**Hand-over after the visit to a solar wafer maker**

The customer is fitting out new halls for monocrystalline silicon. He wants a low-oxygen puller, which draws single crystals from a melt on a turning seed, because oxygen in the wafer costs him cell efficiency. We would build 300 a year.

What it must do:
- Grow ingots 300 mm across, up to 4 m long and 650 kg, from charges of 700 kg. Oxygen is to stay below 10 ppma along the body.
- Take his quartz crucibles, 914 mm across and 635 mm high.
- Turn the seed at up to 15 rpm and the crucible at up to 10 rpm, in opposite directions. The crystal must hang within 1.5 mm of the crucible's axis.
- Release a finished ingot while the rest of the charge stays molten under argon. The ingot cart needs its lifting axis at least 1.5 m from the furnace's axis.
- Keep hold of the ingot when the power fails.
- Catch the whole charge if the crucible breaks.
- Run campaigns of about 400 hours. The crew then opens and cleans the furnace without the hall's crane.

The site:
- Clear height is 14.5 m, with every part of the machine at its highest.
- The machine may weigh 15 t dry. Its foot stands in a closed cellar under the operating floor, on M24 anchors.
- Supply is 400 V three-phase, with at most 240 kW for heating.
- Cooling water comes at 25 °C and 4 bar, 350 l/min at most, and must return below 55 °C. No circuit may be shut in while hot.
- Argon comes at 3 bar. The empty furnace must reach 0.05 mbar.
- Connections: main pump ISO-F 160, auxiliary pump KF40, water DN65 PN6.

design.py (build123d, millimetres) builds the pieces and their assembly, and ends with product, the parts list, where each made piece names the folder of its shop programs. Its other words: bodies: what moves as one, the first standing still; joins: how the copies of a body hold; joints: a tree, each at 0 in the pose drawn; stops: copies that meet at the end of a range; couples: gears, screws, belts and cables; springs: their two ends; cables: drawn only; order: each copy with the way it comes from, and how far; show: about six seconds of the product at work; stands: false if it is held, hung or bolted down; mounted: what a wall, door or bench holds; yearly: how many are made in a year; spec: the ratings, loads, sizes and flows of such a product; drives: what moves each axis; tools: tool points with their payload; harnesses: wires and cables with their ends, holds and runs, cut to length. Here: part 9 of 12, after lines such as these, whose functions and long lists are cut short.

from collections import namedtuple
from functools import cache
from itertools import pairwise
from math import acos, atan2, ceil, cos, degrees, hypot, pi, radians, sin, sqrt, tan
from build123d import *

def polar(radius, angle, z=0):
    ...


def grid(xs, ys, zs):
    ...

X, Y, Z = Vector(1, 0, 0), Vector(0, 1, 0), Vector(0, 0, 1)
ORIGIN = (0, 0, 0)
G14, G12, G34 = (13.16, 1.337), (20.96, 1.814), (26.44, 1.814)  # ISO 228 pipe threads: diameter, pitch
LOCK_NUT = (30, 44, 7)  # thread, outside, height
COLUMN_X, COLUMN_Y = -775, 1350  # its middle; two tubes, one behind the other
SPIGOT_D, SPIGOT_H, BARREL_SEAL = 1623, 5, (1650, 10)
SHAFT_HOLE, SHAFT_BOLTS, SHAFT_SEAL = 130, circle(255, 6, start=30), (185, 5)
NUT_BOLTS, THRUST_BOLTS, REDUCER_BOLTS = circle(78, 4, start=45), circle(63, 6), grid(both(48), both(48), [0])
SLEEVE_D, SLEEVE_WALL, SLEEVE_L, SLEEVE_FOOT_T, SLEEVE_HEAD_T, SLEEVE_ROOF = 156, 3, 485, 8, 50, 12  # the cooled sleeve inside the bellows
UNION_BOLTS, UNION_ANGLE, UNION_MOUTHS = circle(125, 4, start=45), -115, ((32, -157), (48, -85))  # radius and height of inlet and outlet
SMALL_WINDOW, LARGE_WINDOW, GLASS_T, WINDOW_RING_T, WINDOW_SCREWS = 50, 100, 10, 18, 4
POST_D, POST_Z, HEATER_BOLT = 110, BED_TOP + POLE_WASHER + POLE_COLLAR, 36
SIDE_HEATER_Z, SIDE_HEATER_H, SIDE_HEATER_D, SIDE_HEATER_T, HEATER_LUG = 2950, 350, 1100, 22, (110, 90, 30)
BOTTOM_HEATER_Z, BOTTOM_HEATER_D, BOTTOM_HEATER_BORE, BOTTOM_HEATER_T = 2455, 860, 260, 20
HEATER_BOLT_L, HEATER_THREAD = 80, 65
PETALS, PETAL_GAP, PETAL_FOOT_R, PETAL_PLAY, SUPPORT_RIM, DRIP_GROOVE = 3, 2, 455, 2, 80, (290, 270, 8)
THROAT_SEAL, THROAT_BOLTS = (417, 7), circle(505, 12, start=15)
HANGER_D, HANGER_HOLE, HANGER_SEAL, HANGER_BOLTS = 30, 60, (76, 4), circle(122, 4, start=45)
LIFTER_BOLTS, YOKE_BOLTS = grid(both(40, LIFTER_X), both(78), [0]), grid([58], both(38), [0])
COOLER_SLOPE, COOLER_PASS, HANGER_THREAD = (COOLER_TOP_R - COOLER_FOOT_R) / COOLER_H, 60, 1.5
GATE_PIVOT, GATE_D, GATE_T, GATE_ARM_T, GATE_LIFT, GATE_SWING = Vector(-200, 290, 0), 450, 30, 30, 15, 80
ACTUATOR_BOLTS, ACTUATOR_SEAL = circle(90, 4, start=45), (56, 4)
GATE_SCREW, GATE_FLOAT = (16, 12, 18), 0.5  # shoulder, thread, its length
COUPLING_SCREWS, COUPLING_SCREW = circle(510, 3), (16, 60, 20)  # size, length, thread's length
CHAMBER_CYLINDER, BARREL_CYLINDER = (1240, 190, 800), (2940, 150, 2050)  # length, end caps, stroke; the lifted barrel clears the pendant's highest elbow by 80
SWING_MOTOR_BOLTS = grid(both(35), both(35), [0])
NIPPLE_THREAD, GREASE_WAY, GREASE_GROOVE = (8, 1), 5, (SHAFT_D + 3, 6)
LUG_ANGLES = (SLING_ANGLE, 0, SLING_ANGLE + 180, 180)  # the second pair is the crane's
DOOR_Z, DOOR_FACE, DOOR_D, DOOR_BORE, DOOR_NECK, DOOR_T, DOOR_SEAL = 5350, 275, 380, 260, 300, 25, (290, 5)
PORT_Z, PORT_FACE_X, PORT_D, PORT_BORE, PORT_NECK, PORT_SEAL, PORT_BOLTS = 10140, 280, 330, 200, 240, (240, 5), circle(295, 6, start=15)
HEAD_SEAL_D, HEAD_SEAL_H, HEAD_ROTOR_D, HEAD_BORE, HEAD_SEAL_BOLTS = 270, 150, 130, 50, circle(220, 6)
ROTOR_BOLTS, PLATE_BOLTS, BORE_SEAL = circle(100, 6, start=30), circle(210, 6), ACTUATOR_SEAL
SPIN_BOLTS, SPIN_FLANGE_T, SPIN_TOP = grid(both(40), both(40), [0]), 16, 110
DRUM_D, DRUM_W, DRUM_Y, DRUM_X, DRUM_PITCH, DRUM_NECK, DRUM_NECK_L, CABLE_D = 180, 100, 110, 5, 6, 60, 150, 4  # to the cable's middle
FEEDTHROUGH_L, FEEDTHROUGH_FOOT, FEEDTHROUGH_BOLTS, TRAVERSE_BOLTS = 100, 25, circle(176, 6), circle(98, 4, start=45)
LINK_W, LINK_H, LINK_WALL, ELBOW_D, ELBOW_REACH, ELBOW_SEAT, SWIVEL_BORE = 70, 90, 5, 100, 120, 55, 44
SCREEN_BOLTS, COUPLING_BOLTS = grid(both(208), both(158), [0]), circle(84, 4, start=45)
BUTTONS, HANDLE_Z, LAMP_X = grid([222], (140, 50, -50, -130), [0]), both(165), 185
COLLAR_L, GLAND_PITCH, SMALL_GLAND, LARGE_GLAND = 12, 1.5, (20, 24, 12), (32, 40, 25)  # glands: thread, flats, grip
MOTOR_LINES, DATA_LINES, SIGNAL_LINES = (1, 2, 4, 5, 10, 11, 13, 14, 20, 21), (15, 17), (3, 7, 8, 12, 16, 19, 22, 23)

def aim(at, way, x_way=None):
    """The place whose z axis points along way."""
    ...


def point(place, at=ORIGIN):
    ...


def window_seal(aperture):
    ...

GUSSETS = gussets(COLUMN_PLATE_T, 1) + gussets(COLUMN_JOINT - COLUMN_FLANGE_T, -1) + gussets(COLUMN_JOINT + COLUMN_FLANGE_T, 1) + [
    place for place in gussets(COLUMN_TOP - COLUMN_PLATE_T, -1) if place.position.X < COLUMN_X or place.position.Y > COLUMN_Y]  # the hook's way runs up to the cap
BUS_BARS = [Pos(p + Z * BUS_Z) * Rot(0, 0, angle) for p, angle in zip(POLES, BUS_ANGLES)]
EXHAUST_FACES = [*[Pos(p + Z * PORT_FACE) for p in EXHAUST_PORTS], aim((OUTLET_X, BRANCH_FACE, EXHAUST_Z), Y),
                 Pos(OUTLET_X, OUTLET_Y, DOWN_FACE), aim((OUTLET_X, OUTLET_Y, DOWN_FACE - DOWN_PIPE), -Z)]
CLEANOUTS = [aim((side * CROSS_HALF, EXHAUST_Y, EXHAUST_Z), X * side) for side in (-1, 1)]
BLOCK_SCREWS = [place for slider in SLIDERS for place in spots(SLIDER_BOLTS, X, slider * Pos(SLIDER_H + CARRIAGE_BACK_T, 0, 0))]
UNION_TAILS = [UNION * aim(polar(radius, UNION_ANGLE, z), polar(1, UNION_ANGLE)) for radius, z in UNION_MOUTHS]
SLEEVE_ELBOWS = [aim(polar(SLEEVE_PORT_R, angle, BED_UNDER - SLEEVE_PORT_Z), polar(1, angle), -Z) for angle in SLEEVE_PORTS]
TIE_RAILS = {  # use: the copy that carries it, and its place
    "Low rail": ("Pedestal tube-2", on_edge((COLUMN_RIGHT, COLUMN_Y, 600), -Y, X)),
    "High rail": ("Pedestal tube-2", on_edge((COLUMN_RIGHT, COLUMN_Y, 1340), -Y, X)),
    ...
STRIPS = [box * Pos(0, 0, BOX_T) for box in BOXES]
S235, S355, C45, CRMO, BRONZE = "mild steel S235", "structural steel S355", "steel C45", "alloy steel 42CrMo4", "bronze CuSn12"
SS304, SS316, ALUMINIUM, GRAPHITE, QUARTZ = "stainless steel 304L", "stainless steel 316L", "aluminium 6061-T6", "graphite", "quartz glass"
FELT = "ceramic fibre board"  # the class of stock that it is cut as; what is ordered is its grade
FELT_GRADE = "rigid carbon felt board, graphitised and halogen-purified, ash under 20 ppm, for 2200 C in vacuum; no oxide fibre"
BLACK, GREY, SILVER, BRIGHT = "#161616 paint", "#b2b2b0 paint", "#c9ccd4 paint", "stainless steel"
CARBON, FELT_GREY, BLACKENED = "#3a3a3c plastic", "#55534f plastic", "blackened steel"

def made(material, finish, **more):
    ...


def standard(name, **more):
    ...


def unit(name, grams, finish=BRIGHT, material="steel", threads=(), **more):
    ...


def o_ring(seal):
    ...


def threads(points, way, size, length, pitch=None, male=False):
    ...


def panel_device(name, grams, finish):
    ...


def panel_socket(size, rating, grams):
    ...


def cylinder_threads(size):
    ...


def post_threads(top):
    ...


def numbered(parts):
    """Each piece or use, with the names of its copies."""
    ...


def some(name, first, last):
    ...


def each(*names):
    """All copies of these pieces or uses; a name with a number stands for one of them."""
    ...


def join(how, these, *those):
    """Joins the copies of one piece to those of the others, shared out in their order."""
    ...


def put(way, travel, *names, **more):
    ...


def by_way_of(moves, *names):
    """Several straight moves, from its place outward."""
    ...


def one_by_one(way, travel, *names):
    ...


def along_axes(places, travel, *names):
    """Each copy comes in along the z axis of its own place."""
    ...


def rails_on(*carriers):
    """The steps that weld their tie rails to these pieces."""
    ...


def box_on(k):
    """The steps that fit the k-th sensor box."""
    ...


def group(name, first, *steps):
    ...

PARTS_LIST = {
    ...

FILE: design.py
    "Crucible shaft": (1, made(SS316, BRIGHT)),
    "Crucible key": (1, unit("parallel key DIN 6885 A 28 x 16 x 70", 225)),
    "Crucible pulley": (1, made(C45, "blackened steel")),
    "Crucible shaft nut": (1, unit("lock nut KM18, M90 x 2", 560, threads=threads([ORIGIN], Z, 90, 16, 2))),
    "Crucible turn motor": (1, unit("servo motor 400 V 750 W with worm reducer 100:1", 9000, BLACK, threads=threads(REDUCER_BOLTS, -Z, 8, 23))),
    "Crucible turn output": (1, unit("servo motor 400 V 750 W with worm reducer 100:1", 1600)),
    "Crucible motor pulley": (1, made(C45, "zinc steel")),
    "Crucible belt": (1, unit("ribbed belt 6 PL 1000", 190, "black rubber", "rubber")),
    "Belt guard": (1, made(S235, SILVER)),
    "Water union": (1, unit("two-way rotary water union G3/4 with lance", 6000,
                            threads=threads([polar(radius, UNION_ANGLE, z) for radius, z in UNION_MOUTHS], -polar(1, UNION_ANGLE), G34[0], 15, G34[1]))),
    "Water union rotor": (1, unit("two-way rotary water union G3/4 with lance", 1900, threads=threads([ORIGIN], Z, 42, 22, 2, True))),
    "Shaft bellows end": (1, made(SS316, BRIGHT)),
    "Sleeve head": (1, made(SS316, BRIGHT)),
    "Inner sleeve": (1, made(SS316, BRIGHT)),
    "Outer sleeve": (1, made(SS316, BRIGHT)),
    "Shaft bellows seal": (2, o_ring(SHAFT_SEAL)),
    "Shaft bellows": (1, made(SS316, BRIGHT)),
    # Barrels and hot zone
    "Foot flange": (1, made(SS304, BRIGHT)),
    "Lower liner": (1, made(SS316, BRIGHT)),
    "Lower jacket": (1, made(SS304, GREY)),
    "Spigot flange": (2, made(SS304, BRIGHT)),
    "Recess flange": (2, made(SS304, BRIGHT)),
    "Barrel seal": (3, o_ring(BARREL_SEAL)),
    "Main liner": (1, made(SS316, BRIGHT)),
    "Main jacket": (1, made(SS304, GREY)),
    "Water baffle": (4, made(SS304, BRIGHT)),
    "Water socket": (16, made(SS304, BRIGHT)),
    "Vent plug": (2, unit("pipe plug DIN 906 G3/4, stainless", 45, threads=threads([ORIGIN], -Z, G34[0], 12, G34[1], True))),
    "Barrel nozzle": (1, made(SS304, BRIGHT)),
    "Barrel lug": (len(LUG_ANGLES), made(SS304, BRIGHT)),
    "Floor felt": (1, made(FELT, FELT_GREY, grade=FELT_GRADE)),
    "Shaft felt": (1, made(FELT, FELT_GREY, grade=FELT_GRADE)),
    "Spill tray": (1, made(GRAPHITE, CARBON)),
    "Exhaust duct": (2, made(GRAPHITE, CARBON)),
    "Hot liner": (3, made(GRAPHITE, CARBON)),
    "Side felt": (2, made(FELT, FELT_GREY, grade=FELT_GRADE)),
    "Sight felt": (1, made(FELT, FELT_GREY, grade=FELT_GRADE)),
    "Zone cover": (1, made(GRAPHITE, CARBON)),
    "Top felt": (1, made(FELT, FELT_GREY, grade=FELT_GRADE)),
    "Side heater post": (2, made(GRAPHITE, CARBON, threads=post_threads(SIDE_HEATER_Z))),
    "Bottom heater post": (2, made(GRAPHITE, CARBON, threads=post_threads(BOTTOM_HEATER_Z))),
    "Side heater": (1, made(GRAPHITE, CARBON)),
    "Bottom heater": (1, made(GRAPHITE, CARBON)),
    "Heater bolt": (4, made(GRAPHITE, CARBON, threads=threads([-Z * HEATER_BOLT_L], Z, HEATER_BOLT, HEATER_THREAD, 4, True))),
    "Pedestal rod": (1, made(GRAPHITE, CARBON)),
    "Support tray": (1, made(GRAPHITE, CARBON)),
    "Susceptor": (PETALS, made(GRAPHITE, CARBON)),
    "Crucible": (1, unit("arc-fused quartz crucible, 36 x 25 inch", 71000, "#f2f0ea plastic", QUARTZ)),
    "Melt": (1, unit("silicon melt", 290000, "#ff9a2e plastic", "crystal silicon", prop=True)),
    # Cover, cooling jacket and heat shield
    "Inner dome": (1, made(SS316, BRIGHT)),
    "Outer dome": (1, made(SS304, GREY)),
    "Inner knuckle": (1, made(SS316, BRIGHT)),
    "Outer knuckle": (1, made(SS304, GREY)),
    "Cover divider": (1, made(SS304, BRIGHT)),
    "Cover neck": (1, made(SS304, GREY, inside=BRIGHT)),
    "Cover rib": (2, made(SS304, GREY)),
    "Sight nozzle": (1, made(SS304, BRIGHT)),
    "Sight flange": (1, made(SS304, BRIGHT)),
    "Sight seal": (2, unit("O-ring 285 x 5", 33, "black rubber", "rubber FKM")),
    "Sight glass": (1, made(QUARTZ, "clear")),
    "Sight ring": (1, made(SS304, BRIGHT)),
    "Sight filter": (1, unit("gold-coated infrared filter glass, EN 171 scale 4-5, 5 thick, cut to size", 590, "clear", material="glass")),
    "Melt port": (2, made(SS304, BRIGHT)),
    "Pyrometer": (1, unit("two-colour pyrometer 900 to 1800 C, 24 V, M36 x 1.5", 600, threads=threads([ORIGIN], -Z, 36, 30, 1.5, True))),
    "Camera": (1, unit("measuring camera 5 MP with lens and filter, 24 V 4 W, M36 x 1.5", 320, BLACK, "aluminium", threads([ORIGIN], -Z, 36, 30, 1.5, True))),
    "Jacket port": (2, made(SS304, GREY)),
    "Cover stay": (2, made(SS304, GREY)),
    "Lifter base": (2, made(SS304, BRIGHT)),
    "Shield port": (2, made(SS304, BRIGHT)),
    "Jack shelf": (2, made(SS304, BRIGHT)),
    "Bellows flange": (6, made(SS316, BRIGHT)),
    "Bellows seal": (6, o_ring(HANGER_SEAL)),
    "Jacket bellows": (2, made(SS316, "blackened steel")),
    "Shield bellows": (2, made(SS316, "blackened steel")),
    "Lifter": (2, unit("ball screw slide 130, stroke 200, with 200 W braked servo and limit switches", 17000, "aluminium", "aluminium")),
    "Lifter slide": (2, unit("ball screw slide 130, stroke 200, with 200 W braked servo and limit switches", 1500, "blackened steel", threads=threads(YOKE_BOLTS, Z, 8, 23))),
    "Jacket yoke": (2, made(SS304, BRIGHT)),
    "Shield jack": (2, unit("screw jack 5 kN, Tr24 x 5, with travelling nut and 100 W servo", 5500)),
    "Jack nut": (2, unit("screw jack 5 kN, Tr24 x 5, with travelling nut and 100 W servo", 350)),
    "Shield yoke": (2, made(SS304, BRIGHT)),
    "Hanger seal": (4, o_ring((HANGER_D - 1, 3))),
    "Cooler inner cone": (1, made(SS316, BRIGHT)),

    "Cooler outer cone": (1, made(SS316, BRIGHT)),
    "Cooler divider": (2, made(SS316, BRIGHT)),
    "Cooler foot ring": (1, made(SS316, BRIGHT)),
    "Cooler top ring": (1, made(SS316, BRIGHT)),
    "Cooler pipe": (2, made(SS316, BRIGHT)),
    "Shield carrier": (1, made("stainless steel 310", BRIGHT)),
    "Shield rod": (2, made("stainless steel 310", BRIGHT)),
    "Seat felt": (1, made(FELT, FELT_GREY, grade=FELT_GRADE)),
    "Shield bush": (2, made(GRAPHITE, CARBON)),
    "Heat shield": (1, made(GRAPHITE, CARBON)),
    "Shield felt": (1, made(FELT, FELT_GREY, grade=FELT_GRADE)),
    "Shield cone": (1, made(GRAPHITE, CARBON)),
    # Isolation valve
    "Valve floor": (1, made(SS304, GREY)),
    "Valve wall": (1, made(SS304, GREY)),
    "Valve roof": (1, made(SS304, GREY)),
    "Floor lid": (1, made(SS304, BRIGHT)),
    "Roof lid": (1, made(SS304, BRIGHT)),
    "Drain nipple": (1, made(SS304, BRIGHT)),
    "Throat seal": (4, o_ring(THROAT_SEAL)),
    "Valve sight": (1, made(SS304, BRIGHT)),
    "Port ring": (6, unit("KF25 centring ring with FKM O-ring", 12, material=SS304)),
    "Port clamp": (12, unit("KF25 two-part clamp with wing screws", 45, "aluminium", "aluminium")),
    "Vacuum gauge": (2, unit("capacitance diaphragm gauge KF25, 0.01 to 1100 mbar, 24 V", 450, material=SS304)),
    "Relief valve": (2, unit("overpressure relief valve KF25, opens at 0.05 bar", 300, material=SS304)),  # one on each side of the gate; the cover alone lifts at 0.07 bar
    "Argon nozzle": (2, unit("KF25 adapter with compression fitting 12", 110, material=SS316)),
    "Hatch frame": (1, made(SS304, BRIGHT)),
    "Hatch seal": (1, unit("O-ring 543 x 5", 62, "black rubber", "rubber FKM")),
    "Valve hatch": (1, made(SS304, BRIGHT)),
    "Gate disc": (1, made(SS316, BRIGHT)),
    "Gate arm": (1, made(SS304, BRIGHT)),
    "Gate screw": (1, unit("shoulder screw ISO 7379, 16 x 30, M12, stainless", 100, material=SS304, threads=threads([ORIGIN], -Z, *GATE_SCREW[1:], male=True))),
    "Gate actuator": (1, unit("air lift-and-turn actuator, bore 63, 6 bar, with vacuum shaft seal, 24 V pilot valves and reed switches", 13000, "aluminium", "aluminium")),
    "Gate piston": (1, unit("air lift-and-turn actuator, bore 63, 6 bar, with vacuum shaft seal, 24 V pilot valves and reed switches", 750)),
    "Gate spindle": (1, unit("air lift-and-turn actuator, bore 63, 6 bar, with vacuum shaft seal, 24 V pilot valves and reed switches", 4600, material=SS304,
                             threads=threads([Z * (1 - GATE_ARM_T)], -Z, LOCK_NUT[0], LOCK_NUT[2] + 3, 1.5, True))),
    # Lifts and arms
    "Column pad": (7, made(S235, BLACK)),
    "Top guide": (1, made(S355, SILVER, folder="shaft_guide")),
    "Shaft guide": (1, made(S355, BLACK)),
    "Shaft bush": (7, made(BRONZE, "bronze")),
    "Grease nipple": (7, unit("grease nipple DIN 71412 A, M8 x 1", 4, "zinc steel", threads=threads([ORIGIN], -Z, NIPPLE_THREAD[0], 5.5, NIPPLE_THREAD[1], True))),
    "Switch bracket": (4, made(S235, BLACK)),
    "Cylinder bracket": (4, made(S355, BLACK)),
    "Chamber cylinder": (1, unit("hydraulic cylinder 125/90 x 820, 160 bar, with holding valve and flanged rod end", 95000, threads=cylinder_threads(CHAMBER_CYLINDER))),
    "Chamber piston rod": (1, unit("hydraulic cylinder 125/90 x 820, 160 bar, with holding valve and flanged rod end", 61000, "chrome")),
    "Barrel cylinder": (1, unit("hydraulic cylinder 110/90 x 2070, 160 bar, with holding valve and flanged rod end", 120000, threads=cylinder_threads(BARREL_CYLINDER))),
    "Barrel piston rod": (1, unit("hydraulic cylinder 110/90 x 2070, 160 bar, with holding valve and flanged rod end", 123000, "chrome")),
    "Chamber shaft": (1, made(C45, "chrome")),
    "Hook shaft": (1, made(C45, "chrome")),
    "Shaft cap": (1, made(C45, "zinc steel")),
    "Chamber shoe": (1, made(S355, "zinc steel")),
    "Chamber stay": (1, made(C45, "chrome")),
    "Chamber way": (1, made(S355, BLACK)),
    "Hook way": (1, made(S355, BLACK)),
    "Lower shoe": (1, made(S355, BLACK)),
    "Upper shoe": (1, made(S355, BLACK)),
    "Shoe liner": (6, made(BRONZE, "bronze")),  # 16 MPa under the barrel
    "Stay guide": (1, made(ALUMINIUM, "aluminium")),
    "Thrust seat": (2, unit("thrust ball bearing 51118, 90 x 120 x 22", 330)),
    "Thrust race": (2, unit("thrust ball bearing 51118, 90 x 120 x 22", 330)),
    "Swing motor": (2, unit("flat gear motor 400 V 120 W, 600:1, 250 N m, output shaft 30 in 42CrMo4, with brake and absolute encoder", 12000, SILVER, threads=threads(SWING_MOTOR_BOLTS, -Z, 8, 20))),
    "Swing motor shaft": (2, unit("flat gear motor 400 V 120 W, 600:1, 250 N m, output shaft 30 in 42CrMo4, with brake and absolute encoder", 820)),
    "Swing pinion": (2, made(CRMO, "steel")),
    "Swing gear": (2, made(C45, "steel")),
    "Foot knuckle": (1, made(S355, SILVER)),
    "Arm knuckle": (2, made(S355, BLACK)),
    "Arm spine": (1, made(S355, BLACK)),
    "Arm beam": (3, made(S355, BLACK)),
    "Arm web": (4, made(S355, BLACK)),
    "Arm edge": (2, made(S355, BLACK)),
    "Long rib": (8, made(S235, BLACK)),
    "Short rib": (4, made(S235, BLACK)),
    "Arm cheek": (6, made(S355, BLACK)),
    "Hose saddle": (1, made(SS304, BRIGHT)),
    "Hook hub": (1, made(S355, BLACK)),
    "Hook web": (1, made(S355, BLACK)),
    "Hook flange": (2, made(S355, BLACK)),
    "Hook pin": (2, made(S355, BLACK)),
    # Pull chamber
    "Chamber foot": (1, made(SS304, GREY)),
    "Coupling screw": (3, unit("captive socket screw M16 x 60, A4-70", 105, material=SS316, threads=threads([-Z * COUPLING_SCREW[1]], Z, *COUPLING_SCREW[::2], male=True))),
    "Chamber tube": (1, made(SS316, BRIGHT)),
    "Chamber jacket": (1, made(SS304, GREY)),
    "Chamber crown": (1, made(SS304, GREY)),
    "Pump stub": (2, made(SS304, BRIGHT)),
    "Chamber lug": (3, made(SS304, GREY)),
    "Door nozzle": (1, made(SS304, GREY)),
    "Door seal": (1, o_ring(DOOR_SEAL)),
    "Door hinge": (1, made(SS304, BRIGHT)),
    "Door pin": (1, standard("ISO2338 12x180")),
    "Door catch": (1, made(SS304, BRIGHT)),
    "Chamber door": (1, made(SS304, BRIGHT)),
    "Swing bolt": (1, unit("eye bolt DIN 444 B, M12 x 65, stainless", 90, threads=threads([Z * 35], Z, 12, 30, male=True))),
    "Door knob": (1, unit("star knob DIN 6336, 63, M12, stainless", 380, threads=threads([ORIGIN], Z, 12, 30))),
    "Port nozzle": (1, made(SS304, BRIGHT)),
    "Port cover": (1, made(SS304, BRIGHT)),
    "Small window": (4, made(QUARTZ, "clear")),
    "Small window ring": (4, made(SS304, BRIGHT)),
    "Large window": (2, made(QUARTZ, "clear")),
    "Large window seal": (4, o_ring(window_seal(LARGE_WINDOW))),
    "Large window ring": (2, made(SS304, BRIGHT)),
    # Pull head
    "Chamber lid": (1, made(SS304, BRIGHT)),
    "Levelling stud": (4, standard("ROD M20x320", finish=BRIGHT)),
    "Levelling nut": (12, standard("ISO4032 M20", finish=BRIGHT)),
    "Head bellows": (1, made(SS316, BRIGHT)),
    "Levelling stage": (1, made(SS304, BRIGHT)),
    "Head seal": (1, unit("hollow magnetic-fluid rotary seal with bearings, bore 50, 30 kN", 38000, material=SS304, threads=threads(HEAD_SEAL_BOLTS, -Z, 10, 24) + threads([p - Z * HEAD_SEAL_H for p in HANGER_BOLTS], Z, 6, 14))),
    "Head seal rotor": (1, unit("hollow magnetic-fluid rotary seal with bearings, bore 50, 30 kN", 22000, material=SS304, threads=threads(ROTOR_BOLTS, -Z, 10, 24))),
    "Spin motor": (1, unit("servo motor 400 V 400 W with planetary gearbox 40:1", 4200, "aluminium", threads=threads(SPIN_BOLTS, Z, 8, SPIN_FLANGE_T))),
    "Spin motor shaft": (1, unit("servo motor 400 V 400 W with planetary gearbox 40:1", 500)),
    "Spin pulley": (1, made(C45, "zinc steel")),
    "Head belt": (1, unit("ribbed belt 6 PL 1150", 220, "black rubber", "rubber")),
    "Head pulley": (1, made(ALUMINIUM, "#26262a plastic")),
    "Turn plate": (1, made(ALUMINIUM, "aluminium")),
    "Balance weight": (1, made(C45, "zinc steel")),
    "Drum case": (1, made(ALUMINIUM, "aluminium")),
    "Drive cover": (1, made(SS304, BRIGHT)),
    "Tail cover": (1, made(ALUMINIUM, "aluminium")),
    "Tail sleeve": (1, made(ALUMINIUM, "aluminium")),
    "Traverse nut": (1, made(BRONZE, "bronze", threads=threads([Z * -10], Z, DRUM_NECK, 50, DRUM_PITCH))),
    "Cable drum": (1, made(SS304, BRIGHT, threads=threads([Z * (-DRUM_W / 2 - 10)], -Z, DRUM_NECK, DRUM_NECK_L - 10, DRUM_PITCH, True))),
    "Winch shaft": (1, made("stainless steel 17-4PH", BRIGHT)),
    "Feather key": (2, unit("parallel key DIN 6885 A 12 x 8 x 160, bronze", 130, "bronze", BRONZE)),
    "Output key": (1, unit("parallel key DIN 6885 A 12 x 8 x 90", 66)),
    "Winch seal": (1, unit("hollow magnetic-fluid rotary seal with bearings and clamp collar, bore 40", 11000, material=SS304)),
    "Winch seal rotor": (1, unit("hollow magnetic-fluid rotary seal with bearings and clamp collar, bore 40", 1200, material=SS304)),
    "Winch reducer": (1, unit("servo motor 400 V 750 W with brake, planetary and worm reducer 1500:1", 27000, "aluminium", threads=threads([point(aim(ORIGIN, X), p) for p in FEEDTHROUGH_BOLTS], X, 10, 24))),
    "Winch motor": (1, unit("servo motor 400 V 750 W with brake, planetary and worm reducer 1500:1", 5500, BLACK)),
    "Winch output": (1, unit("servo motor 400 V 750 W with brake, planetary and worm reducer 1500:1", 2000)),
    "Sheave tower": (1, made(ALUMINIUM, "aluminium")),
    "Tower foot": (1, made(ALUMINIUM, "aluminium")),
    "Tower seal": (1, unit("O-ring 175 x 4", 13, "black rubber", "rubber FKM")),
    "Tower cover": (1, made(ALUMINIUM, "aluminium")),
    "Load pin": (1, unit("flanged load pin 25 kN, vacuum-tight", 1600, material=SS304)),
    "Cable sheave": (1, made(SS304, BRIGHT)),
    "Slip ring rotor": (1, unit("slip ring 24-way, 400 V 10 A", 900, "aluminium")),
    "Slip ring": (1, unit("slip ring 24-way, 400 V 10 A", 1100, "aluminium")),
    "Head conduit": (1, made(SS304, BRIGHT)),
    "Conduit foot": (1, made(SS304, BRIGHT)),
    "Cable guide": (1, made("PEEK", "#b9a88a plastic")),
    "Cable stop": (1, unit("swaged stop of a tungsten rope 4", 55, material=SS316)),
    "Seed weight": (1, made("stainless steel 310", BRIGHT, threads=threads([ORIGIN], Z, 30, 33, 2))),
    "Seed chuck": (1, made("molybdenum", "steel", threads=threads([Z * 5], Z, 30, 25, 2, True))),
    "Ingot": (1, unit("silicon ingot 300 on its seed", 347000, "#70747e plastic", "crystal silicon", prop=True)),
    # Water, argon and pendant
    "Supply header": (1, made(SS304, BLACK)),
    "Service header": (1, made(SS304, BLACK)),
    "Right header": (1, made(SS304, BLACK)),
    "Short header": (1, made(SS304, BLACK)),
    "Header cap": (8, made(SS304, BLACK)),
    "Supply bend": (1, made(SS304, BLACK)),
    "Main pipe": (3, made(SS304, BLACK)),
    "Main flange": (3, made(SS304, BLACK)),
    "Stop valve": (2, unit("globe valve DN65 PN6 with gaskets", 16000, BLACK, "cast iron")),
    "Main nut": (8, standard("ISO4032 M12")),
    "Branch valve": (18, unit("ball valve G3/4 with push-on hose tail 19", 520, threads=threads([ORIGIN], -Z, G34[0], 12, G34[1], True))),
    "Return valve": (18, unit("check valve G3/4 with 24 V flow and temperature switch and push-on hose tail 19", 600, threads=threads([ORIGIN], -Z, G34[0], 12, G34[1], True))),
    "Water sensor": (4, unit("pressure and temperature transmitter G1/4, 10 bar, 24 V", 220, threads=threads([ORIGIN], -Z, G14[0], 10, G14[1], True))),
    "Safety valve": (1, unit("water safety valve G3/4, 5 bar", 380, material="brass", threads=threads([ORIGIN], -Z, G34[0], 12, G34[1], True))),
    "Mounting bar": (6, made(SS304, BLACK)),
    "Gas panel": (1, made(S235, BLACK)),
    "Gas manifold": (1, made(SS316, BRIGHT)),
    "Outlet manifold": (1, made(SS316, BRIGHT)),
    "Argon regulator": (1, unit("argon regulator 3 bar, weld ends 12.7", 1500, material=SS316)),
    "Argon valve": (3, unit("air-operated diaphragm valve, normally shut, weld ends 12.7", 900, material=SS316)),
    "Flow controller": (3, unit("mass flow controller, argon 200 l/min, 24 V, weld ends 12.7", 1800, material=SS316)),
    "Argon riser": (1, made(SS316, BRIGHT)),
    "Chamber riser": (1, made(SS316, BRIGHT)),
    "Air unit": (1, unit("air filter-regulator G1/4 with gauge and three pilot valves, 6 bar, 24 V", 1300, "aluminium", "aluminium")),
    "Pipe clamp": (2, unit("twin pipe clamp 12.7", 150, "aluminium", "aluminium")),
    "Argon outlet": (1, unit("two-line argon outlet block with check valves and 24 V pressure switches", 4500, BLACK, SS316, threads=threads([(-170, 115, 38)], -Y, G12[0], 15, G12[1]))),
    "Argon filter": (1, unit("gas filter G1/2, 3 nm", 700, "white paint", threads=threads([ORIGIN], -Z, G12[0], 12, G12[1], True))),
    "Boom foot": (1, made(S235, GREY)),
    "Pendant boom": (1, made(S235, GREY)),
    "Pendant link": (2, made(S235, GREY)),
    "Lower elbow": (2, unit("support arm swivel joint 70 x 90, with friction and stops", 2400, GREY, "aluminium", threads([(90, 0, -LINK_H / 2)], -Z, 8, 10))),
    "Upper elbow": (3, unit("support arm swivel joint 70 x 90, with friction and stops", 2200, GREY, "aluminium", threads([(90, 0, -LINK_H / 2)], -Z, 8, 10))),
    "Pendant coupling": (1, unit("support arm swivel joint 70 x 90, with friction and stops", 800, GREY, "aluminium", threads(COUPLING_BOLTS, Z, 6, 16))),
    "Pendant shell": (1, made("aluminium 5052-H32", GREY)),
    "Pendant front": (1, made("aluminium 5052-H32", GREY)),
    "Pendant back": (1, made("aluminium 5052-H32", GREY)),
    "Pendant post": (5, made(ALUMINIUM, GREY)),
    "Pendant handle": (2, unit("tubular handle 28, centres 330", 420, "aluminium", "aluminium", threads(grid([0], HANDLE_Z, [0]), Z, 6, 16))),
    "Touch screen": (1, unit("touch panel PC 19 inch, 24 V 45 W", 6500, "black plastic", "aluminium", threads(SCREEN_BOLTS, Z, 6, 11))),
    "Stop button": (2, panel_device("emergency stop button 22, two break contacts", 80, "#b8201c plastic")),
    "Signal lamp": (1, panel_device("signal lamp with buzzer 80, 24 V 3 W", 300, "#cfcfcd plastic")),
    "Device nut": (6, unit("ring nut M22 x 1", 3, "black plastic", "PA6", threads([ORIGIN], Z, 22, 6, 1))),
    # Cooling hoses
    "Electrode tail": (4, unit("push-on hose tail G1/2 x 19", 110, material=SS304, threads=threads([ORIGIN], -Z, G12[0], 10, G12[1], True))),
    "Hose tail": (10, unit("push-on hose tail G3/4 x 19", 170, material=SS304, threads=threads([ORIGIN], -Z, G34[0], 12, G34[1], True))),
    "Hose elbow": (14, unit("swivel elbow G3/4 with push-on tail 19", 340, material=SS304, threads=threads([ORIGIN], -Z, G34[0], 12, G34[1], True))),
    "Cooler elbow": (2, unit("swivel elbow M30 x 1.5 with push-on tail 19", 390, material=SS304, threads=threads([ORIGIN], -Z, HANGER_D, 18, HANGER_THREAD))),
    "Hose mast": (1, made(S235, BLACK)),
    "Hose guide": (10, made(SS304, BLACK)),
    "Loop bracket": (1, made(S235, BLACK)),
    "Arm guide": (1, made(S235, BLACK)),
    "Chamber guide": (4, made(SS304, GREY)),
    "Hose grommet": (10, unit("oval grommet EPDM 28 x 208, for plate 8", 32, "black rubber", "rubber")),
    "Chamber grommet": (4, unit("oval grommet EPDM 28 x 88, for plate 8", 16, "black rubber", "rubber")),
    "Loop grommet": (2, unit("oval four-hole grommet EPDM 56 x 158, for plate 8", 75, "black rubber", "rubber")),

    # Wiring, oil and vacuum lines
    "Service panel": (1, made(S235, BLACK)),
    "Motor socket": (len(MOTOR_LINES), panel_socket("M23", "8-pole, 630 V 28 A", 110)),
    "Signal socket": (len(SIGNAL_LINES), panel_socket("M23", "19-pole, 63 V 8 A", 95)),
    "Data socket": (len(DATA_LINES), panel_socket("M12", "8-pole, X-coded", 35)),
    "Cable tray": (4, made(S235, BLACK)),
    "Tie rail": (dict.fromkeys(TIE_RAILS, 1), made(S235, BLACK)),
    "Chamber rail": (4, made(SS304, GREY)),
    "Cover rail": (1, made(SS304, BRIGHT)),
    "Tie mount": (8, unit("cable tie mount with stud M6", 4, "#c9ccd4 plastic", "PA6", threads([ORIGIN], -Z, 6, 6, male=True))),
    "Cable gland": (5, unit("cable gland M20 x 1.5", 40, material="brass", threads=threads([ORIGIN], -Z, SMALL_GLAND[0], 8, GLAND_PITCH, True))),
    "Loop gland": (3, unit("cable gland M32 x 1.5", 95, material="brass", threads=threads([ORIGIN], -Z, LARGE_GLAND[0], 8, GLAND_PITCH, True))),
    "Terminal strip": (2, unit("twelve spring terminals 2.5 mm2 on a 15 mm rail", 90, "#8d9094 plastic", "PA6")),
    "Sensor box": (4, unit("passive distribution box 24 V, eight M12 ports, M23 socket", 380, "#5a5a5c plastic", "PA6")),
    "Drum switch": (2, unit("vacuum-tight inductive limit switch M12 x 1 with O-ring, non-flush, factor 1, range 8 mm, 24 V", 60, material=SS304, threads=threads([ORIGIN], -Z, 12, 18, 1, True))),
    "Pump ring": (1, unit("KF40 centring ring with FKM O-ring", 20, material=SS304)),
    "Pump clamp": (2, unit("KF40 two-part clamp with wing screws", 65, "aluminium", "aluminium")),
    "Pump valve": (1, unit("solenoid angle valve KF40 with hose nozzle 40, normally shut, 24 V 30 W", 2100, "aluminium", "aluminium")),
    "Oil elbow": (4, unit("swivel elbow G1/2 with crimp sleeve DN8, 250 bar", 190, "zinc steel", threads=threads([ORIGIN], -Z, G12[0], 12, G12[1], True))),
    "Oil coupling": (4, unit("bulkhead coupling ISO 16028 size 10 with crimp sleeve, 250 bar", 260, "zinc steel", threads=threads([ORIGIN], -Z, G12[0], 12, G12[1], True))),

    # Pieces that serve in several places: how many for each use, in the order of the assembly
    "Cap screw M4x30": ({"Limit switch screw": 12, "Door switch screw": 2, "Sensor box screw": 8}, standard("ISO4762 M4x30")),
    "Cap screw M6x12": ({"Terminal lid screw": 4, "Guard screw": 2, "Panel screw": 4, "Manifold screw": 4, "Pendant screw": 12, "Screen screw": 4, "Earth screw": 5, "Strip screw": 4},
                        standard("ISO4762 M6x12", finish=BRIGHT)),
    "Cap screw M6x25": ({"Screw bearing screw": 6, "Bellows screw": 24, "Small window screw": 16, "Large window screw": 8, "Jack nut screw": 4, "Traverse screw": 4, "Slip ring screw": 4},
                        standard("ISO4762 M6x25", finish=BRIGHT)),
    "Cap screw M8x25": ({"Union screw": 4, "Jack screw": 8, "Actuator screw": 4, "Tower cover screw": 6, "Load pin screw": 4}, standard("ISO4762 M8x25", finish=BRIGHT)),
    "Cap screw M8x35": ({"Rail screw": 26, "Block screw": 16, "Ball nut screw": 4, "Turn motor screw": 4, "Cover screw": 14, "Tower screw": 6}, standard("ISO4762 M8x35", finish=BRIGHT)),
    "Cap screw M8x45": ({"Lift motor screw": 4, "Sight screw": 8, "Yoke screw": 4, "Swing motor screw": 8, "Spin motor screw": 4, "Conduit screw": 2, "Bar screw": 8},
                        standard("ISO4762 M8x45", finish=BRIGHT)),
    "Cap screw M10x35": ({"Insulator screw": 4, "Cleanout screw": 8, "Exhaust screw": 32, "Strut bolt": 4, "Lifter screw": 8, "Hatch screw": 8, "Stay guide screw": 2,
                          "Port screw": 6, "Head seal screw": 6, "Case screw": 4, "Winch seal screw": 6, "Reducer screw": 6}, standard("ISO4762 M10x35", finish=BRIGHT)),
    "Cap screw M10x45": ({"Seal screw": 6, "Shaft bellows screw": 6, "Gear screw": 12}, standard("ISO4762 M10x45", finish=BRIGHT)),
    "Cap screw M10x80": ({"Bus clamp screw": 4, "Throttle screw": 8, "Steady screw": 2, "Rotor screw": 6, "Turn plate screw": 6}, standard("ISO4762 M10x80", finish=BRIGHT)),
    "Cap screw M12x60": ({"Neck screw": 12, "Lid screw": 8, "Main bolt": 8}, standard("ISO4762 M12x60", finish=BRIGHT)),
    "Cap screw M16x50": ({"Stand bolt": 4, "Pad bolt": 24, "Bracket screw": 16, "Foot screw": 2, "Stay screw": 1, "Lug bolt": 12, "Balance bolt": 1, "Boom bolt": 4},
                         standard("ISO4762 M16x50", finish=BLACKENED)),
    "Cap screw M20x70": ({"Base plate bolt": 8, "Barrel bolt": 8}, standard("ISO4762 M20x70", finish=BRIGHT)),
    "Hex bolt M24x80": ({"Column bolt": 10, "Cap bolt": 1}, standard("ISO4017 M24x80", finish=BLACKENED)),
    "Set screw M8x12": ({"Pulley set screw": 1, "Hanger set screw": 4, "Spin set screw": 1, "Pinion set screw": 2, "Anchor screw": 2, "Elbow set screw": 5}, standard("ISO4026 M8x12")),
    "Lock nut M30": ({"Screw lock nut": 1, "Hanger nut": 4, "Carrier nut": 2, "Gate nut": 1},
                     unit("all-metal self-locking slotted nut M30 x 1.5, stainless", 45, material=SS304, threads=threads([ORIGIN], Z, *LOCK_NUT[::2], 1.5))),
    "Push button": ({"Power button": 1, "Reset button": 1, "Start button": 1}, panel_device("lit push button 22 with multicolour LED, 24 V", 50, "#14862a plastic")),
    "Proximity switch": ({"Limit switch": 6, "Door switch": 1},  # at 4 to 7 from their targets
                         unit("inductive safety proximity switch 38 x 26 x 20, range 12, 24 V, make and break outputs, M8 socket", 45, "#c9ccd4 plastic", "PA6")),
    "Guide pin": ({"Chamber pin": 2, "Shoe pin": 1}, made("stainless steel 17-4PH", BRIGHT)),
    "Dowel pin": ({"Joint pin": 2, "Latch pin": 1}, standard("ISO2338 12x50")),
    "Lens stand": ({"Pyrometer stand": 1, "Camera stand": 1}, made(SS304, BRIGHT)),
    "Header bar": ({"Left header bar": 2, "Service header bar": 2, "Right header bar": 2}, made(S235, BLACK)),
    "Pipe plug": ({"Water plug": 8, "Drain plug": 3, "Gas plug": 2}, unit("pipe plug DIN 906 G1/2, 316L", 25, threads=threads([ORIGIN], -Z, G12[0], 12, G12[1], True))),
    "Seal 56x4": ({"Actuator seal": 1, "Small window seal": 8, "Bore seal": 5}, o_ring(ACTUATOR_SEAL)),
    "Seal 240x5": ({"Cleanout ring": 2, "Port seal": 1, "Cover seal": 3}, o_ring(PORT_SEAL)),
    "Throat stub": ({"Neck stub": 3, "Gauge stub": 1, "Argon stub": 1, "Relief stub": 1}, made(SS304, BRIGHT)),
}
COPIES = dict(numbered(PARTS_LIST))

BODIES = {
    "frame": each("Foot plate"),
    "carriage": each("Guide block", "Block screw", "Carriage back", "Carriage skirt", "Carriage web", "Carriage top", "Carriage floor", "Ball nut", "Ball nut screw",
        "Crucible seal", "Crucible turn motor", "Turn motor screw", "Crucible belt", "Water union", "Union screw", "Shaft bellows end-1",
        "Shaft bellows seal-1", "Seal screw", "Belt guard", "Guard screw", "Hose tail-6", "Hose tail-7"),
    "lift screw": each("Ball screw", "Screw lock nut", "Screw bearing ring", "Bearing inner ring-1", "Shaft circlip-1", "Crucible lift output"),
    "crucible": each("Crucible seal rotor", "Crucible shaft", "Crucible key", "Crucible pulley", "Crucible shaft nut", "Water union rotor",
        "Pedestal rod", "Support tray", "Susceptor", "Crucible", "Melt"),
    "crucible motor pulley": each("Crucible turn output", "Crucible motor pulley", "Pulley set screw"),
    "cooling jacket": each("Lifter slide", "Jacket yoke", "Yoke screw", "Hanger seal-1", "Hanger seal-2", "Hanger nut-1", "Hanger nut-2",
        "Hanger set screw-1", "Hanger set screw-2", "Cooler inner cone", "Cooler outer cone", "Cooler foot ring", "Cooler top ring", "Cooler pipe",
        "Cooler divider", "Cooler elbow"),
    "heat shield": each("Jack nut", "Jack nut screw", "Shield yoke", "Hanger seal-3", "Hanger seal-4", "Hanger nut-3", "Hanger nut-4",
        "Hanger set screw-3", "Hanger set screw-4", "Shield carrier", "Shield rod", "Carrier nut", "Seat felt", "Heat shield", "Shield felt", "Shield cone"),
    "gate": each("Gate disc", "Gate arm", "Gate screw", "Gate nut", "Gate spindle"),
    "gate piston": each("Gate piston"),
    "pull chamber": each(*some("Shaft bush", 3, 5), "Thrust race-1", "Swing gear-1", *some("Gear screw", 1, 6), "Foot knuckle", "Arm knuckle",
        "Arm spine", "Tube cap-10", "Tube cap-11", "Arm beam", "Arm web", "Arm edge", "Long rib", "Short rib", "Arm cheek", "Hose saddle",
        "Chamber foot", "Coupling screw", "Chamber tube", "Chamber jacket", "Chamber crown", "Throat seal-4", "Water socket-12", "Water socket-13", "Pump stub-1",
        "Argon stub", "Chamber lug", "Lug bolt", "Door nozzle", "Door seal", "Door hinge", "Door pin", "Door catch", "Latch pin", "Port nozzle",
        "Port seal", "Port cover", "Port screw", "Large window-2", "Large window seal-3", "Large window seal-4", "Large window ring-2",
        *some("Large window screw", 5, 8), "Chamber lid", "Lid screw", "Levelling stud", "Levelling nut", "Head bellows", "Bellows flange-5",
        "Bellows flange-6", "Bellows seal-5", "Bellows seal-6", *some("Bellows screw", 17, 24), "Levelling stage", "Head seal", "Head seal screw",
        "Spin motor", "Spin motor screw", "Head belt", "Slip ring", "Head conduit", "Conduit foot", "Conduit screw", "Hose elbow-10", "Hose elbow-11",
        "Arm guide", "Chamber guide", *some("Grease nipple", 3, 5), "Port ring-5", "Port clamp-9", "Port clamp-10", "Argon nozzle-2", "Pump ring", "Pump clamp",
        "Pump valve", "Chamber rail", "Tie mount-3", "Loop gland-2", "Loop gland-3", "Earth screw-5", "Door switch", "Door switch screw", "Sensor box-4",
        "Sensor box screw-7", "Sensor box screw-8", "Chamber grommet", "Loop grommet-2"),
    "hook arm": each("Shaft bush-6", "Shaft bush-7", "Thrust race-2", "Swing gear-2", *some("Gear screw", 7, 12), "Hook hub", "Hook web",
        "Hook flange", "Hook pin", *some("Grease nipple", 6, 7)),
    "chamber ram": each("Chamber piston rod", "Chamber shaft", "Shaft cap", "Cap bolt", "Chamber shoe", *some("Shoe liner", 5, 6), "Chamber stay", "Stay screw",
        "Foot screw-1", "Bearing outer ring-2", "Thrust seat-1", "Swing motor-1", *some("Swing motor screw", 1, 4)),
    "barrel ram": each("Barrel piston rod", "Hook shaft", "Lower shoe", "Upper shoe", *some("Shoe liner", 1, 4), "Shoe pin", "Thrust seat-2", "Swing motor-2",
        "Foot screw-2", "Bearing outer ring-3", *some("Swing motor screw", 5, 8)),
    "chamber pinion": each("Swing motor shaft-1", "Bearing inner ring-2", "Swing pinion-1", "Pinion set screw-1"),
    "hook pinion": each("Swing motor shaft-2", "Bearing inner ring-3", "Swing pinion-2", "Pinion set screw-2"),
    "door": each("Chamber door", "Small window-3", "Small window seal-5", "Small window seal-6", "Small window ring-3",
        *some("Small window screw", 9, 12)),
    "swing bolt": each("Swing bolt"),
    "door knob": each("Door knob"),
    "head": each("Head seal rotor", "Head pulley", "Bore seal", "Rotor screw", "Turn plate", "Turn plate screw", "Balance weight", "Balance bolt",
        "Drum case", "Case screw", "Cover seal", "Drive cover", "Tail cover", "Cover screw", "Traverse nut", "Traverse screw", "Bearing outer ring-4",
        "Bearing inner ring-5", "Tail sleeve", "Shaft circlip-2", "Winch seal", "Winch seal screw", "Winch reducer", "Winch motor",
        "Reducer screw", "Sheave tower", "Tower foot", "Tower seal", "Tower screw", "Tower cover", "Tower cover screw", "Load pin", "Load pin screw",
        "Slip ring rotor", "Slip ring screw", "Cable guide", "Drum switch", *some("Tie mount", 4, 6)),
    "spin pulley": each("Spin motor shaft", "Spin pulley", "Spin set screw"),
    "drum": each("Cable drum", "Anchor screw"),
    "winch": each("Winch shaft", "Feather key", "Output key", "Bearing inner ring-4", "Winch seal rotor", "Winch output"),
    "sheave": each("Bearing outer ring-5", "Bore circlip-2", "Cable sheave"),
    "seed": each("Cable stop", "Seed weight", "Seed chuck", "Ingot"),
    "inner link": each("Pendant link-1", "Lower elbow-2", "Upper elbow-1", "Elbow set screw-2", "Elbow set screw-3"),
    "outer link": each("Pendant link-2", "Upper elbow-2", "Upper elbow-3", "Elbow set screw-4", "Elbow set screw-5"),
    "pendant": each("Pendant coupling", "Pendant shell", "Pendant front", "Pendant back", "Pendant post", "Pendant screw", "Pendant handle",
        "Touch screen", "Screen screw", "Power button", "Reset button", "Start button", "Stop button-1", "Signal lamp", *some("Device nut", 1, 5), "Tie mount-7"),
}

JOINS = [
    # Frame and column
    *join("weld", "Foot", "Foot plate"), *join("weld", "Foot", "Long beam-1", "Long beam-1", "Rear stub"), *join("weld", "Rear stub", "Long beam-2", "Tube cap-9"),
    *join("weld", some("Tube cap", 1, 8), *2 * ["Long beam", "Front beam"]),
    *join("weld", "Side rail", "Long beam-1", "Front beam"), *join("weld", "Side rail", "Long beam-2", "Long beam-3"),
    *join("weld", "Inner rail", "Long beam-1"), *join("weld", "Inner rail", "Long beam-2"),
    *join("weld", "Frame leg", "Long beam-1", "Long beam-2"), *join("weld", "Frame leg", "Front beam", "Long beam-3"),
    *join("weld", "Knee brace", "Frame leg-1", "Frame leg-2", "Frame leg-2"), *join("weld", "Knee brace", "Front beam", "Front beam", "Long beam-1"),
    *join("weld", "Outrigger brace", "Frame leg-1", "Long beam-1"),
    *join("weld", "Side diagonal", "Frame leg-1", "Frame leg-2"), *join("weld", "Side diagonal", "Side rail-3", "Side rail-4"),
    *join("weld", "Rear brace", "Frame leg-3", "Frame leg-4"), *join("weld", "Rear brace", "Long beam-3"), *join("weld", "Rear brace", "Rear tie"),
    *join("weld", "Corner plate", "Long beam-3", "Front beam"), *join("weld", "Corner plate", "Side rail-4", "Side rail-3", "Side rail-3", "Side rail-4"),
    *join("weld", "Jack boss", "Long beam-1", "Side rail-1", "Side rail-2"), *join("weld", ["Stop box", "Terminal box"], "Frame leg-1", "Frame leg-4"),
    *join("weld", "Pedestal tube", "Pedestal base"), *join("weld", "Pedestal tube", "Pedestal flange"), *join("weld", "Pedestal tube-1", "Pedestal tube-2"),
    *join("weld", "Pedestal tie", "Long beam-2", "Long beam-3"), *join("weld", "Pedestal tie", "Pedestal tube-1"),
    *join("weld", "Column tube", "Column flange"), *join("weld", "Column tube", "Column cap"), *join("weld", "Column tube-1", "Column tube-2"),
    *join("weld", "Column gusset", *[f"{tube} tube-{1 + (place.position.Y > COLUMN_Y)}" for tube, place in zip(16 * ["Pedestal"] + 14 * ["Column"], GUSSETS)]),
    *join("weld", some("Column gusset", 1, 24), "Pedestal base", "Pedestal flange", "Column flange"), *join("weld", some("Column gusset", 25, 30), "Column cap"),
    # Base plate, electrodes and exhaust
    *join("weld", "Cross pipe", "Port pipe", "Branch pipe", "Cleanout flange"), *join("weld", "Exhaust flange", "Port pipe", "Branch pipe", "Down pipe", "Down pipe"),
    *join("weld", "Pipe jacket", "Port jacket", "Branch pipe", "Cleanout flange", "Water socket-14"), *join("weld", "Jacket link", "Port jacket"),
    *join("weld", "Port jacket", "Exhaust flange-1", "Water socket-16", "Exhaust flange-2", "Water socket-15"),
    *join("weld", "Lance tube", "Lance plug"), *join("weld", "Tower foot", "Sheave tower"), *join("clamp", "Bus bar", "Electrode"),
    # Crucible drive
    *join("weld", "Drive stand", "Stand head", "Stand foot", "Rail plate"), *join("weld", "Strut lug", "Side rail-4"),
    *join("weld", "Carriage skirt", "Carriage back", "Carriage top", "Carriage floor"), *join("weld", "Carriage back", "Carriage top"),
    *join("weld", "Carriage web", "Carriage back", "Carriage top", "Carriage floor"),
    *join("press", "Ball screw", "Screw bearing ring", "Bearing inner ring-1"),
    *join("weld", "Inner sleeve", "Sleeve head", "Outer sleeve"), *join("weld", "Outer sleeve", "Sleeve head"),
    *join("weld", "Shaft bellows", "Sleeve head"),
    # Barrels and hot zone
    *join("weld", "Lower liner", "Foot flange", "Spigot flange-1", "Water baffle-4"), *join("weld", "Lower jacket", "Foot flange", "Spigot flange-1", *some("Water socket", 1, 3)),
    *join("weld", "Main liner", "Recess flange-1", "Spigot flange-2", *some("Water baffle", 1, 3), "Barrel nozzle"),
    *join("weld", "Main jacket", "Recess flange-1", "Spigot flange-2", "Water socket-4", "Water socket-5", "Barrel nozzle", "Barrel lug"),
    *join("weld", "Barrel lug", "Spigot flange-2"), *join("press", "Joint pin", "Spigot flange"),
    *join("rests", "Recess flange", "Spigot flange"),
    *join("rests", ["Floor felt", "Shaft felt"], "Base plate"), *join("rests", ["Spill tray", "Exhaust duct"], "Floor felt"),
    *join("rests", ["Hot liner", "Zone cover", "Top felt"], "Spill tray", "Hot liner", "Zone cover"),
    *join("rests", ["Side felt", "Sight felt"], "Floor felt", "Side felt"),
    *join("rests", ["Pedestal rod", "Support tray", "Melt"], "Crucible shaft", "Pedestal rod", "Crucible"),
    *join("rests", "Susceptor", "Support tray"), *join("rests", "Crucible", "Susceptor"),
    # Cover, cooling jacket and heat shield
    *[pair for dome in ("Inner dome", "Outer dome") for pair in join("weld", dome, "Cover neck", "Sight nozzle", "Melt port", "Jacket port", "Shield port")],
    *join("weld", "Inner knuckle", "Recess flange-2", "Inner dome"), *join("weld", "Outer knuckle", "Recess flange-2", "Outer dome", "Water socket-6"),
    *join("weld", "Outer dome", "Cover rib", "Cover stay", "Water socket-7"), *join("weld", "Sight flange", "Sight nozzle"), *join("weld", ["Pyrometer stand", "Camera stand"], "Melt port"),
    *join("weld", "Cover divider", "Inner dome"), *join("weld", "Neck stub", "Cover neck"), *join("weld", "Cooler divider", "Cooler outer cone"),
    *join("weld", "Lifter base", "Jacket port"), *join("weld", "Lifter base", "Cover stay"), *join("weld", "Jack shelf", "Shield port"),
    *join("weld", some("Bellows flange", 1, 4), "Jacket bellows", "Shield bellows"),
    *join("weld", "Cooler foot ring", "Cooler inner cone", "Cooler outer cone"), *join("weld", "Cooler top ring", "Cooler inner cone", "Cooler outer cone", "Cooler pipe"),
    *join("glue", "Sight filter", "Sight ring"),
    *join("rests", ["Seat felt", "Heat shield"], "Shield carrier", "Seat felt"), *join("rests", ["Shield felt", "Shield cone"], "Heat shield"),
    # Isolation valve
    *join("weld", "Valve wall", "Valve floor", "Valve roof", "Hatch frame", "Valve sight", "Gauge stub", "Relief stub"), *join("weld", "Hatch frame", "Valve floor", "Valve roof"),
    *join("weld", "Floor lid", "Valve floor", "Drain nipple", "Water socket-8", "Water socket-9"), *join("weld", "Roof lid", "Valve roof", "Water socket-10", "Water socket-11"),
    *join("press", "Chamber pin", "Valve roof"),
    *join("clamp", "Port clamp", "Gauge stub", "Neck stub", "Argon stub", "Relief stub"),
    # Lifts and arms
    *join("weld", [*some("Column pad", 1, 6), *some("Switch bracket", 1, 2), "Chamber way", "Hook way"], "Column tube-1"), *join("weld", some("Switch bracket", 3, 4), "Column tube-2"),
    *join("press", "Shoe liner", "Lower shoe", "Upper shoe", "Chamber shoe"), *join("press", "Shoe pin", "Upper shoe"),
    *join("press", some("Bearing inner ring", 2, 3), "Swing motor shaft"),
    *join("press", "Shaft bush", "Top guide", "Shaft guide", "Foot knuckle", "Arm knuckle", "Hook hub", "Hook hub"),
    *join("weld", "Arm spine", "Foot knuckle", "Arm knuckle", "Tube cap-10", "Tube cap-11", "Arm beam", "Arm web"),
    *join("weld", "Arm web", *2 * ["Arm beam-1", "Arm beam-2"]), *join("weld", "Arm web", *2 * ["Arm beam-2", "Arm beam-3"]),
    *join("weld", "Arm web", *2 * ["Arm edge"]), *join("weld", "Long rib", "Arm web"), *join("weld", "Short rib", "Arm web"),
    *join("weld", "Arm cheek", *2 * ["Arm beam"]), *join("weld", "Hose saddle", "Arm beam-3"),
    *join("weld", "Hook web", "Hook hub", "Hook flange"), *join("weld", "Hook pin", "Hook flange-1"),
    # Pull chamber
    *[pair for tube in ("Chamber tube", "Chamber jacket") for pair in join("weld", tube, "Chamber foot", "Chamber crown", "Door nozzle", "Port nozzle", "Pump stub-1", "Argon stub")],
    *join("weld", "Chamber jacket", "Chamber lug", "Water socket-12", "Water socket-13"), *join("weld", "Door nozzle", "Door hinge", "Door catch"),
    *join("press", ["Door pin", "Latch pin"], "Door hinge", "Door catch"),
    # Pull head
    *join("weld", "Head bellows", "Bellows flange-5", "Bellows flange-6"), *join("weld", "Head conduit", "Conduit foot"), *join("rests", "Ingot", "Seed chuck"),
    *join("press", "Cable guide", "Drum case"),
    *join("press", "Winch shaft", "Feather key", "Output key", "Bearing inner ring-4"), *join("clamp", "Winch seal rotor", "Winch shaft"),
    *join("press", "Bearing outer ring-5", "Cable sheave"),
    # Water, argon and pendant
    *join("weld", "Header cap", "Supply header", "Service header", "Right header", "Short header"),
    *[pair for bar in each("Left header bar") for pair in join("weld", bar, "Frame leg-3", "Supply header")],
    *[pair for bar in each("Service header bar") for pair in join("weld", bar, "Pedestal tube-2", "Service header")],
    *[pair for bar in each("Right header bar") for pair in join("weld", bar, "Frame leg-4", "Right header")],
    *join("weld", ["Supply bend", "Main pipe", "Main pipe-3"], "Supply header", "Service header", "Right header", "Right header", "Short header"),
    *join("weld", "Main flange", "Supply bend", "Main pipe-1", "Main pipe-2"), *join("weld", ["Mounting bar", "Column pad-7"], "Column tube-2"),
    *join("weld", "Gas manifold-1", "Argon regulator", "Argon valve"), *join("weld", "Argon valve", "Flow controller"),  # orbital welds
    *join("weld", "Outlet manifold", "Flow controller", "Argon riser", "Chamber riser"), *join("weld", "Pendant boom", "Boom foot"), *join("weld", "Pendant shell", "Pendant front", "Pendant post"),
    # Cooling hoses
    *join("weld", "Hose mast", "Long beam-3", *some("Hose guide", 3, 6)), *join("weld", "Rear tie", "Hose guide-1", "Hose guide-2"), *join("weld", "Chamber guide", "Chamber jacket"),
    *join("weld", ["Hose guide-7", "Loop bracket", "Arm guide"], "Drive stand", "Column tube-1", "Arm web-2"),

    # Wiring, oil and vacuum lines
    *[pair for use, (carrier, _) in TIE_RAILS.items() for pair in join("weld", use, carrier)],
    *join("weld", "Service panel", "Pedestal tube-2", "Pump stub-2"), *join("weld", "Cable tray", "Pedestal tube-2", *3 * ["Column tube-2"]),
    *join("weld", "Chamber rail", "Chamber jacket"), *join("weld", "Cover rail", "Lifter base"),
    *join("weld", some("Hose guide", 8, 10), "Port jacket-2", "Column flange", "Column tube-1"), *join("clamp", "Pump clamp", "Pump stub-1"), *join("clamp", "Pump clamp", "Pump valve"),
]

ORDER = [
    # Frame and column
    {"put": each("Foot plate")}, put(Z, 100, "Foot"), put(Z, 100, "Long beam-1", "Rear stub"), put(Z, 200, "Long beam-2"),
    put(Z, 200, "Side rail-1", "Side rail-2", "Inner rail"),
    put(Z, 100, "Frame leg"), put(Z, 100, "Long beam-3", "Front beam"), put(Z, 200, "Side rail-3", "Side rail-4"),
    put(-X, 50, *some("Tube cap", 1, 4)), put(X, 50, *some("Tube cap", 5, 8)), put(-Y, 200, "Knee brace", "Outrigger brace"),
    put(-X, 500, "Side diagonal-1"), put(X, 200, "Side diagonal-2"), put(Y, 200, "Rear brace"), put(Y, 200, "Rear tie"), put(Z, 100, "Corner plate"),
    put(-Y, 150, "Jack boss-1"), put(-X, 150, "Jack boss-2"), put(X, 150, "Jack boss-3"), put(Y, 100, "Pedestal tie", "Tube cap-9", "Hose mast", "Hose guide-1", "Hose guide-2"),
    put(Y, 100, *some("Hose guide", 3, 6)),
    put(-Y, 200, "Stop box"), put(Y, 200, "Terminal box"), *rails_on("Long beam", "Inner rail", "Frame leg"),
    group("pedestal", "Pedestal base", *one_by_one(Z, 2100, "Pedestal tube", "Pedestal flange"),
          put(-X, 100, *some("Column gusset", 1, 16)[::2]), put(X, 100, *some("Column gusset", 2, 16)[::2]),
          put(Y, 600, "Service panel", "Cable tray-1"), put(-Z, 60, "Pump stub-2"), *rails_on("Pedestal tube")),
    put(Y, 300, "@pedestal"), put(-Z, 120, "Levelling foot"),
    group("column", "Column flange", *one_by_one(Z, 6200, "Column tube", "Column cap"),
          *[put(way, 100, *[copy for copy, place in zip(some("Column gusset", 17, 30), GUSSETS[16:]) if Plane(place).x_dir.dot(way) > 0]) for way in (-X, X)],
          put(-Y, 100, *some("Column pad", 1, 4), "Loop bracket", *some("Switch bracket", 1, 2), "Chamber way"),
          put(X, 150, *some("Column pad", 5, 7), *some("Switch bracket", 3, 4), "Hook way"),
          put(-X, 150, "Mounting bar"), put(Y, 100, *some("Cable tray", 2, 4)), put(X, 100, "Hose guide-9", "Hose guide-10"), *rails_on("Column tube")),
    put(Z, 200, "@column"), *one_by_one(Z, 100, "Column bolt"),
    *[by_way_of([Z * -40, way], *some(name, first * count + 1, (first + 2) * count)) for first, way in ((2, X * -500), (4, X * 1800))
      for name, count in (("Limit switch", 1), ("Limit switch screw", 2))],
    put(Z, 60, "Motor socket", "Signal socket", "Data socket", "Oil coupling"), put(Y, 60, "Stop button-2"), by_way_of([-Y * 45, X * 100], "Device nut-6"), put(-Y, 10, "Tie mount-8"),
    by_way_of([-Z * 50, -Y * 300], *some("Cable gland", 1, 2)), by_way_of([Z * 50, Y * 300], *some("Cable gland", 3, 4)), *along_axes(STRIPS, 50, "Terminal strip"),
    put(X, 50, *some("Strip screw", 1, 2)), put(-X, 50, *some("Strip screw", 3, 4)), *box_on(1), *box_on(2), put(Z, 20, *some("Earth screw", 1, 3)),
    # Base plate, electrodes and exhaust
    group("port jackets", "Jacket link", *one_by_one(-X, 50, "Port jacket-1", "Water socket-16", "Vent plug-2"),
          *one_by_one(X, 50, "Port jacket-2", "Water socket-15", "Hose tail-10", "Hose guide-8")),
    group("exhaust", "Cross pipe", put(X, 1400, "Pipe jacket"), put(Z, 100, "Port pipe"), put(-Z, 50, "Water socket-14"), put(Y, 100, "Branch pipe"),
          put(Z, 500, "@port jackets"), put(-Z, 50, "Hose tail-9"), *along_axes(EXHAUST_FACES[:3], 50, "Exhaust flange"),
          *[step for name in ("Cleanout flange", "Cleanout ring", "Cleanout blank") for step in along_axes(CLEANOUTS, 50, name)],
          put(-X, 50, *some("Cleanout screw", 1, 4)), put(X, 50, *some("Cleanout screw", 5, 8))),
    by_way_of([-Y * 300, Z * 600], "@exhaust"), put(Z, 60, "Exhaust ring-1", "Exhaust ring-2"),
    put(Y, 100, "Exhaust ring-3"), put(Y, 800, "Exhaust valve"), *one_by_one(-Y, 250, *some("Exhaust screw", 17, 24)),
    group("down pipe", "Down pipe", put(Z, 50, "Exhaust flange-4"), put(-Z, 50, "Exhaust flange-5"),
          *one_by_one(-Z, 50, "Exhaust ring-5", "Throttle valve", "Exhaust ring-6", "Exhaust elbow"),
          *one_by_one(Z, 100, "Throttle screw")),
    put(-Z, 50, "Exhaust ring-4"), put(-Z, 100, "@down pipe"), *one_by_one(-Z, 60, *some("Exhaust screw", 25, 32)),
    # Crucible drive
    group("carriage", "Carriage skirt", put(-X, 50, "Carriage back"), put(-X, 100, "Carriage web"), put(Z, 50, "Carriage top"), put(-Z, 50, "Carriage floor"),
          put(-X, 50, "Guide block"),
          *[by_way_of([X * 120, Vector(60, -place.position.Y), Z * 400], screw) for place, screw in zip(BLOCK_SCREWS, each("Block screw"))],
          *one_by_one(Z, 350, "Crucible shaft nut", "Crucible pulley"), put(-Z, 120, "Crucible turn motor", "Crucible turn output"), put(Z, 400, "Turn motor screw"),
          put(Z, 400, "Crucible motor pulley"), put(-Y, 80, "Pulley set screw"), {"put": each("Crucible belt"), "in_place": "wound"}, put(-Y, 200, "Belt guard"), put(-Y, 30, "Guard screw")),
    group("crucible shaft", "Crucible shaft", put(-Z, 450, "Crucible seal", "Crucible seal rotor"), put(X, 150, "Crucible key")),

    group("sleeve", "Inner sleeve", *one_by_one(Z, SLEEVE_L, "Outer sleeve", "Sleeve head"), *along_axes(SLEEVE_ELBOWS, 50, "Hose elbow-13", "Hose elbow-14")),
    group("shaft bellows", "Shaft bellows", put(-Z, 50, "Shaft bellows end"), put(Z, SLEEVE_L, "@sleeve"),
          put(-Z, 50, "Shaft bellows seal-1"), put(Z, 50, "Shaft bellows seal-2")),
    group("steady", "Screw steady", put(-Z, 30, "End buffer-3", "End buffer-4")),
    group("crucible drive", "Drive stand", put(Z, 50, "Stand head"), put(-Z, 50, "Stand foot"), put(X, 200, "Rail plate"), put(X, 200, "Guide rail"), put(X, 200, "Rail screw"),
          put(-Z, 15, "Cable gland-5"), put(X, 200, *some("Limit switch", 1, 2)), put(X, 200, *some("Limit switch screw", 1, 4)),
          put(X, 150, "Screw bearing", "Screw bearing ring"), put(Z, 60, "Screw bearing screw"),
          put(-X, 100, "Hose guide-7"), put(Z, 60, "End buffer-1", "End buffer-2"), by_way_of([Z * 160, X * 300], "Ball screw", "Ball nut"), put(-Z, 150, "Screw lock nut"),
          put(-Z, 150, "Crucible lift motor", "Crucible lift output"), put(Z, 60, "Lift motor screw-1", *some("Lift motor screw", 3, 4)),
          by_way_of([Z * 46, X * 30, Z * 60], "Lift motor screw-2"),
          by_way_of([Z * 1070, X * 500], "@carriage"),
          *[by_way_of([-Z * 130, Y * p.Y * 1.4, -X * (25 + p.X), Z * 400], screw) for p, screw in zip(NUT_BOLTS, each("Ball nut screw"))],
          put(Z, 80, "@steady"), put(X, 400, "Steady screw"), put(Z, 60, "Bearing outer ring-1", "Bearing inner ring-1"), put(Z, 30, "Bore circlip-1", "Shaft circlip-1"),
          put(Z, 1600, "@crucible shaft"), put(Z, 1200, "@shaft bellows"), *one_by_one(Z, 80, "Seal screw"),
          put(-Z, 1450, "Water union", "Water union rotor"), put(-Z, 200, "Union screw"), *along_axes(UNION_TAILS, 400, "Hose tail-6", "Hose tail-7")),
    *[group(f"lance {k}", f"Lance plug-{k}", put(Z, 30, f"Lance tube-{k}")) for k in (1, 2, 3, 4)],
    *[group(f"bus {k}", f"Bus bar-{k}", put(-Plane(bar).y_dir, 80, f"Bus clamp screw-{k}")) for k, bar in enumerate(BUS_BARS, 1)],
    group("base plate", "Base plate", put(X, 350, *some("Water plug", 1, 6)), put(Y, 200, *some("Water plug", 7, 8)),
          put(Z, 50, *some("Electrode seal", 1, 4)), put(Z, 100, "Electrode bush"), put(Z, 50, *some("Electrode seal", 5, 8)), put(Z, 300, "Electrode"),
          put(-Z, 200, "Electrode washer"), put(-Z, 200, "Electrode nut"), *[put(-Z, 300, f"@lance {k}") for k in (1, 2, 3, 4)],
          put(-Z, 50, *some("Bus insulator", 3, 4), "Hose elbow-5", "Hose tail-8"), put(-Z, 150, "@bus 3"), put(-Z, 150, "@bus 4"),
          put(-Z, 60, *some("Insulator screw", 3, 4), *some("Hose elbow", 3, 4)), put(X, 40, *some("Electrode tail", 3, 4)),
          put(-Z, 300, "@crucible drive"), *one_by_one(-Z, 60, "Stand bolt"), *one_by_one(-Z, 90, "Shaft bellows screw")),
    by_way_of([-Z * 120, X * 300], "Strut lug"), by_way_of([Y * 10, Vector(-350, 0, -120), -Y * 1400], "Stand strut"), *rails_on("Stand strut"),
    put(Z, 1800, "@base plate"), put(Z, 100, "Base plate bolt"), *one_by_one(Y, 80, "Strut bolt"),
    *one_by_one(-Z, 160, "Exhaust screw-1", *some("Exhaust screw", 3, 6), "Exhaust screw-8", *some("Exhaust screw", 13, 16)), by_way_of([-Z * 160, X * 100], "Exhaust screw-7"),
    by_way_of([-Z * 160, Vector(-60, 100), -Z * 700, X * 1500], "Exhaust screw-2"), by_way_of([-Z * 60, Y * 100, -Z * 1200, Y * 600], *some("Exhaust screw", 9, 12)),
    *[by_way_of([-Z * 800, -Y * 600], name) for name in ("Bus insulator-1", "@bus 1")],
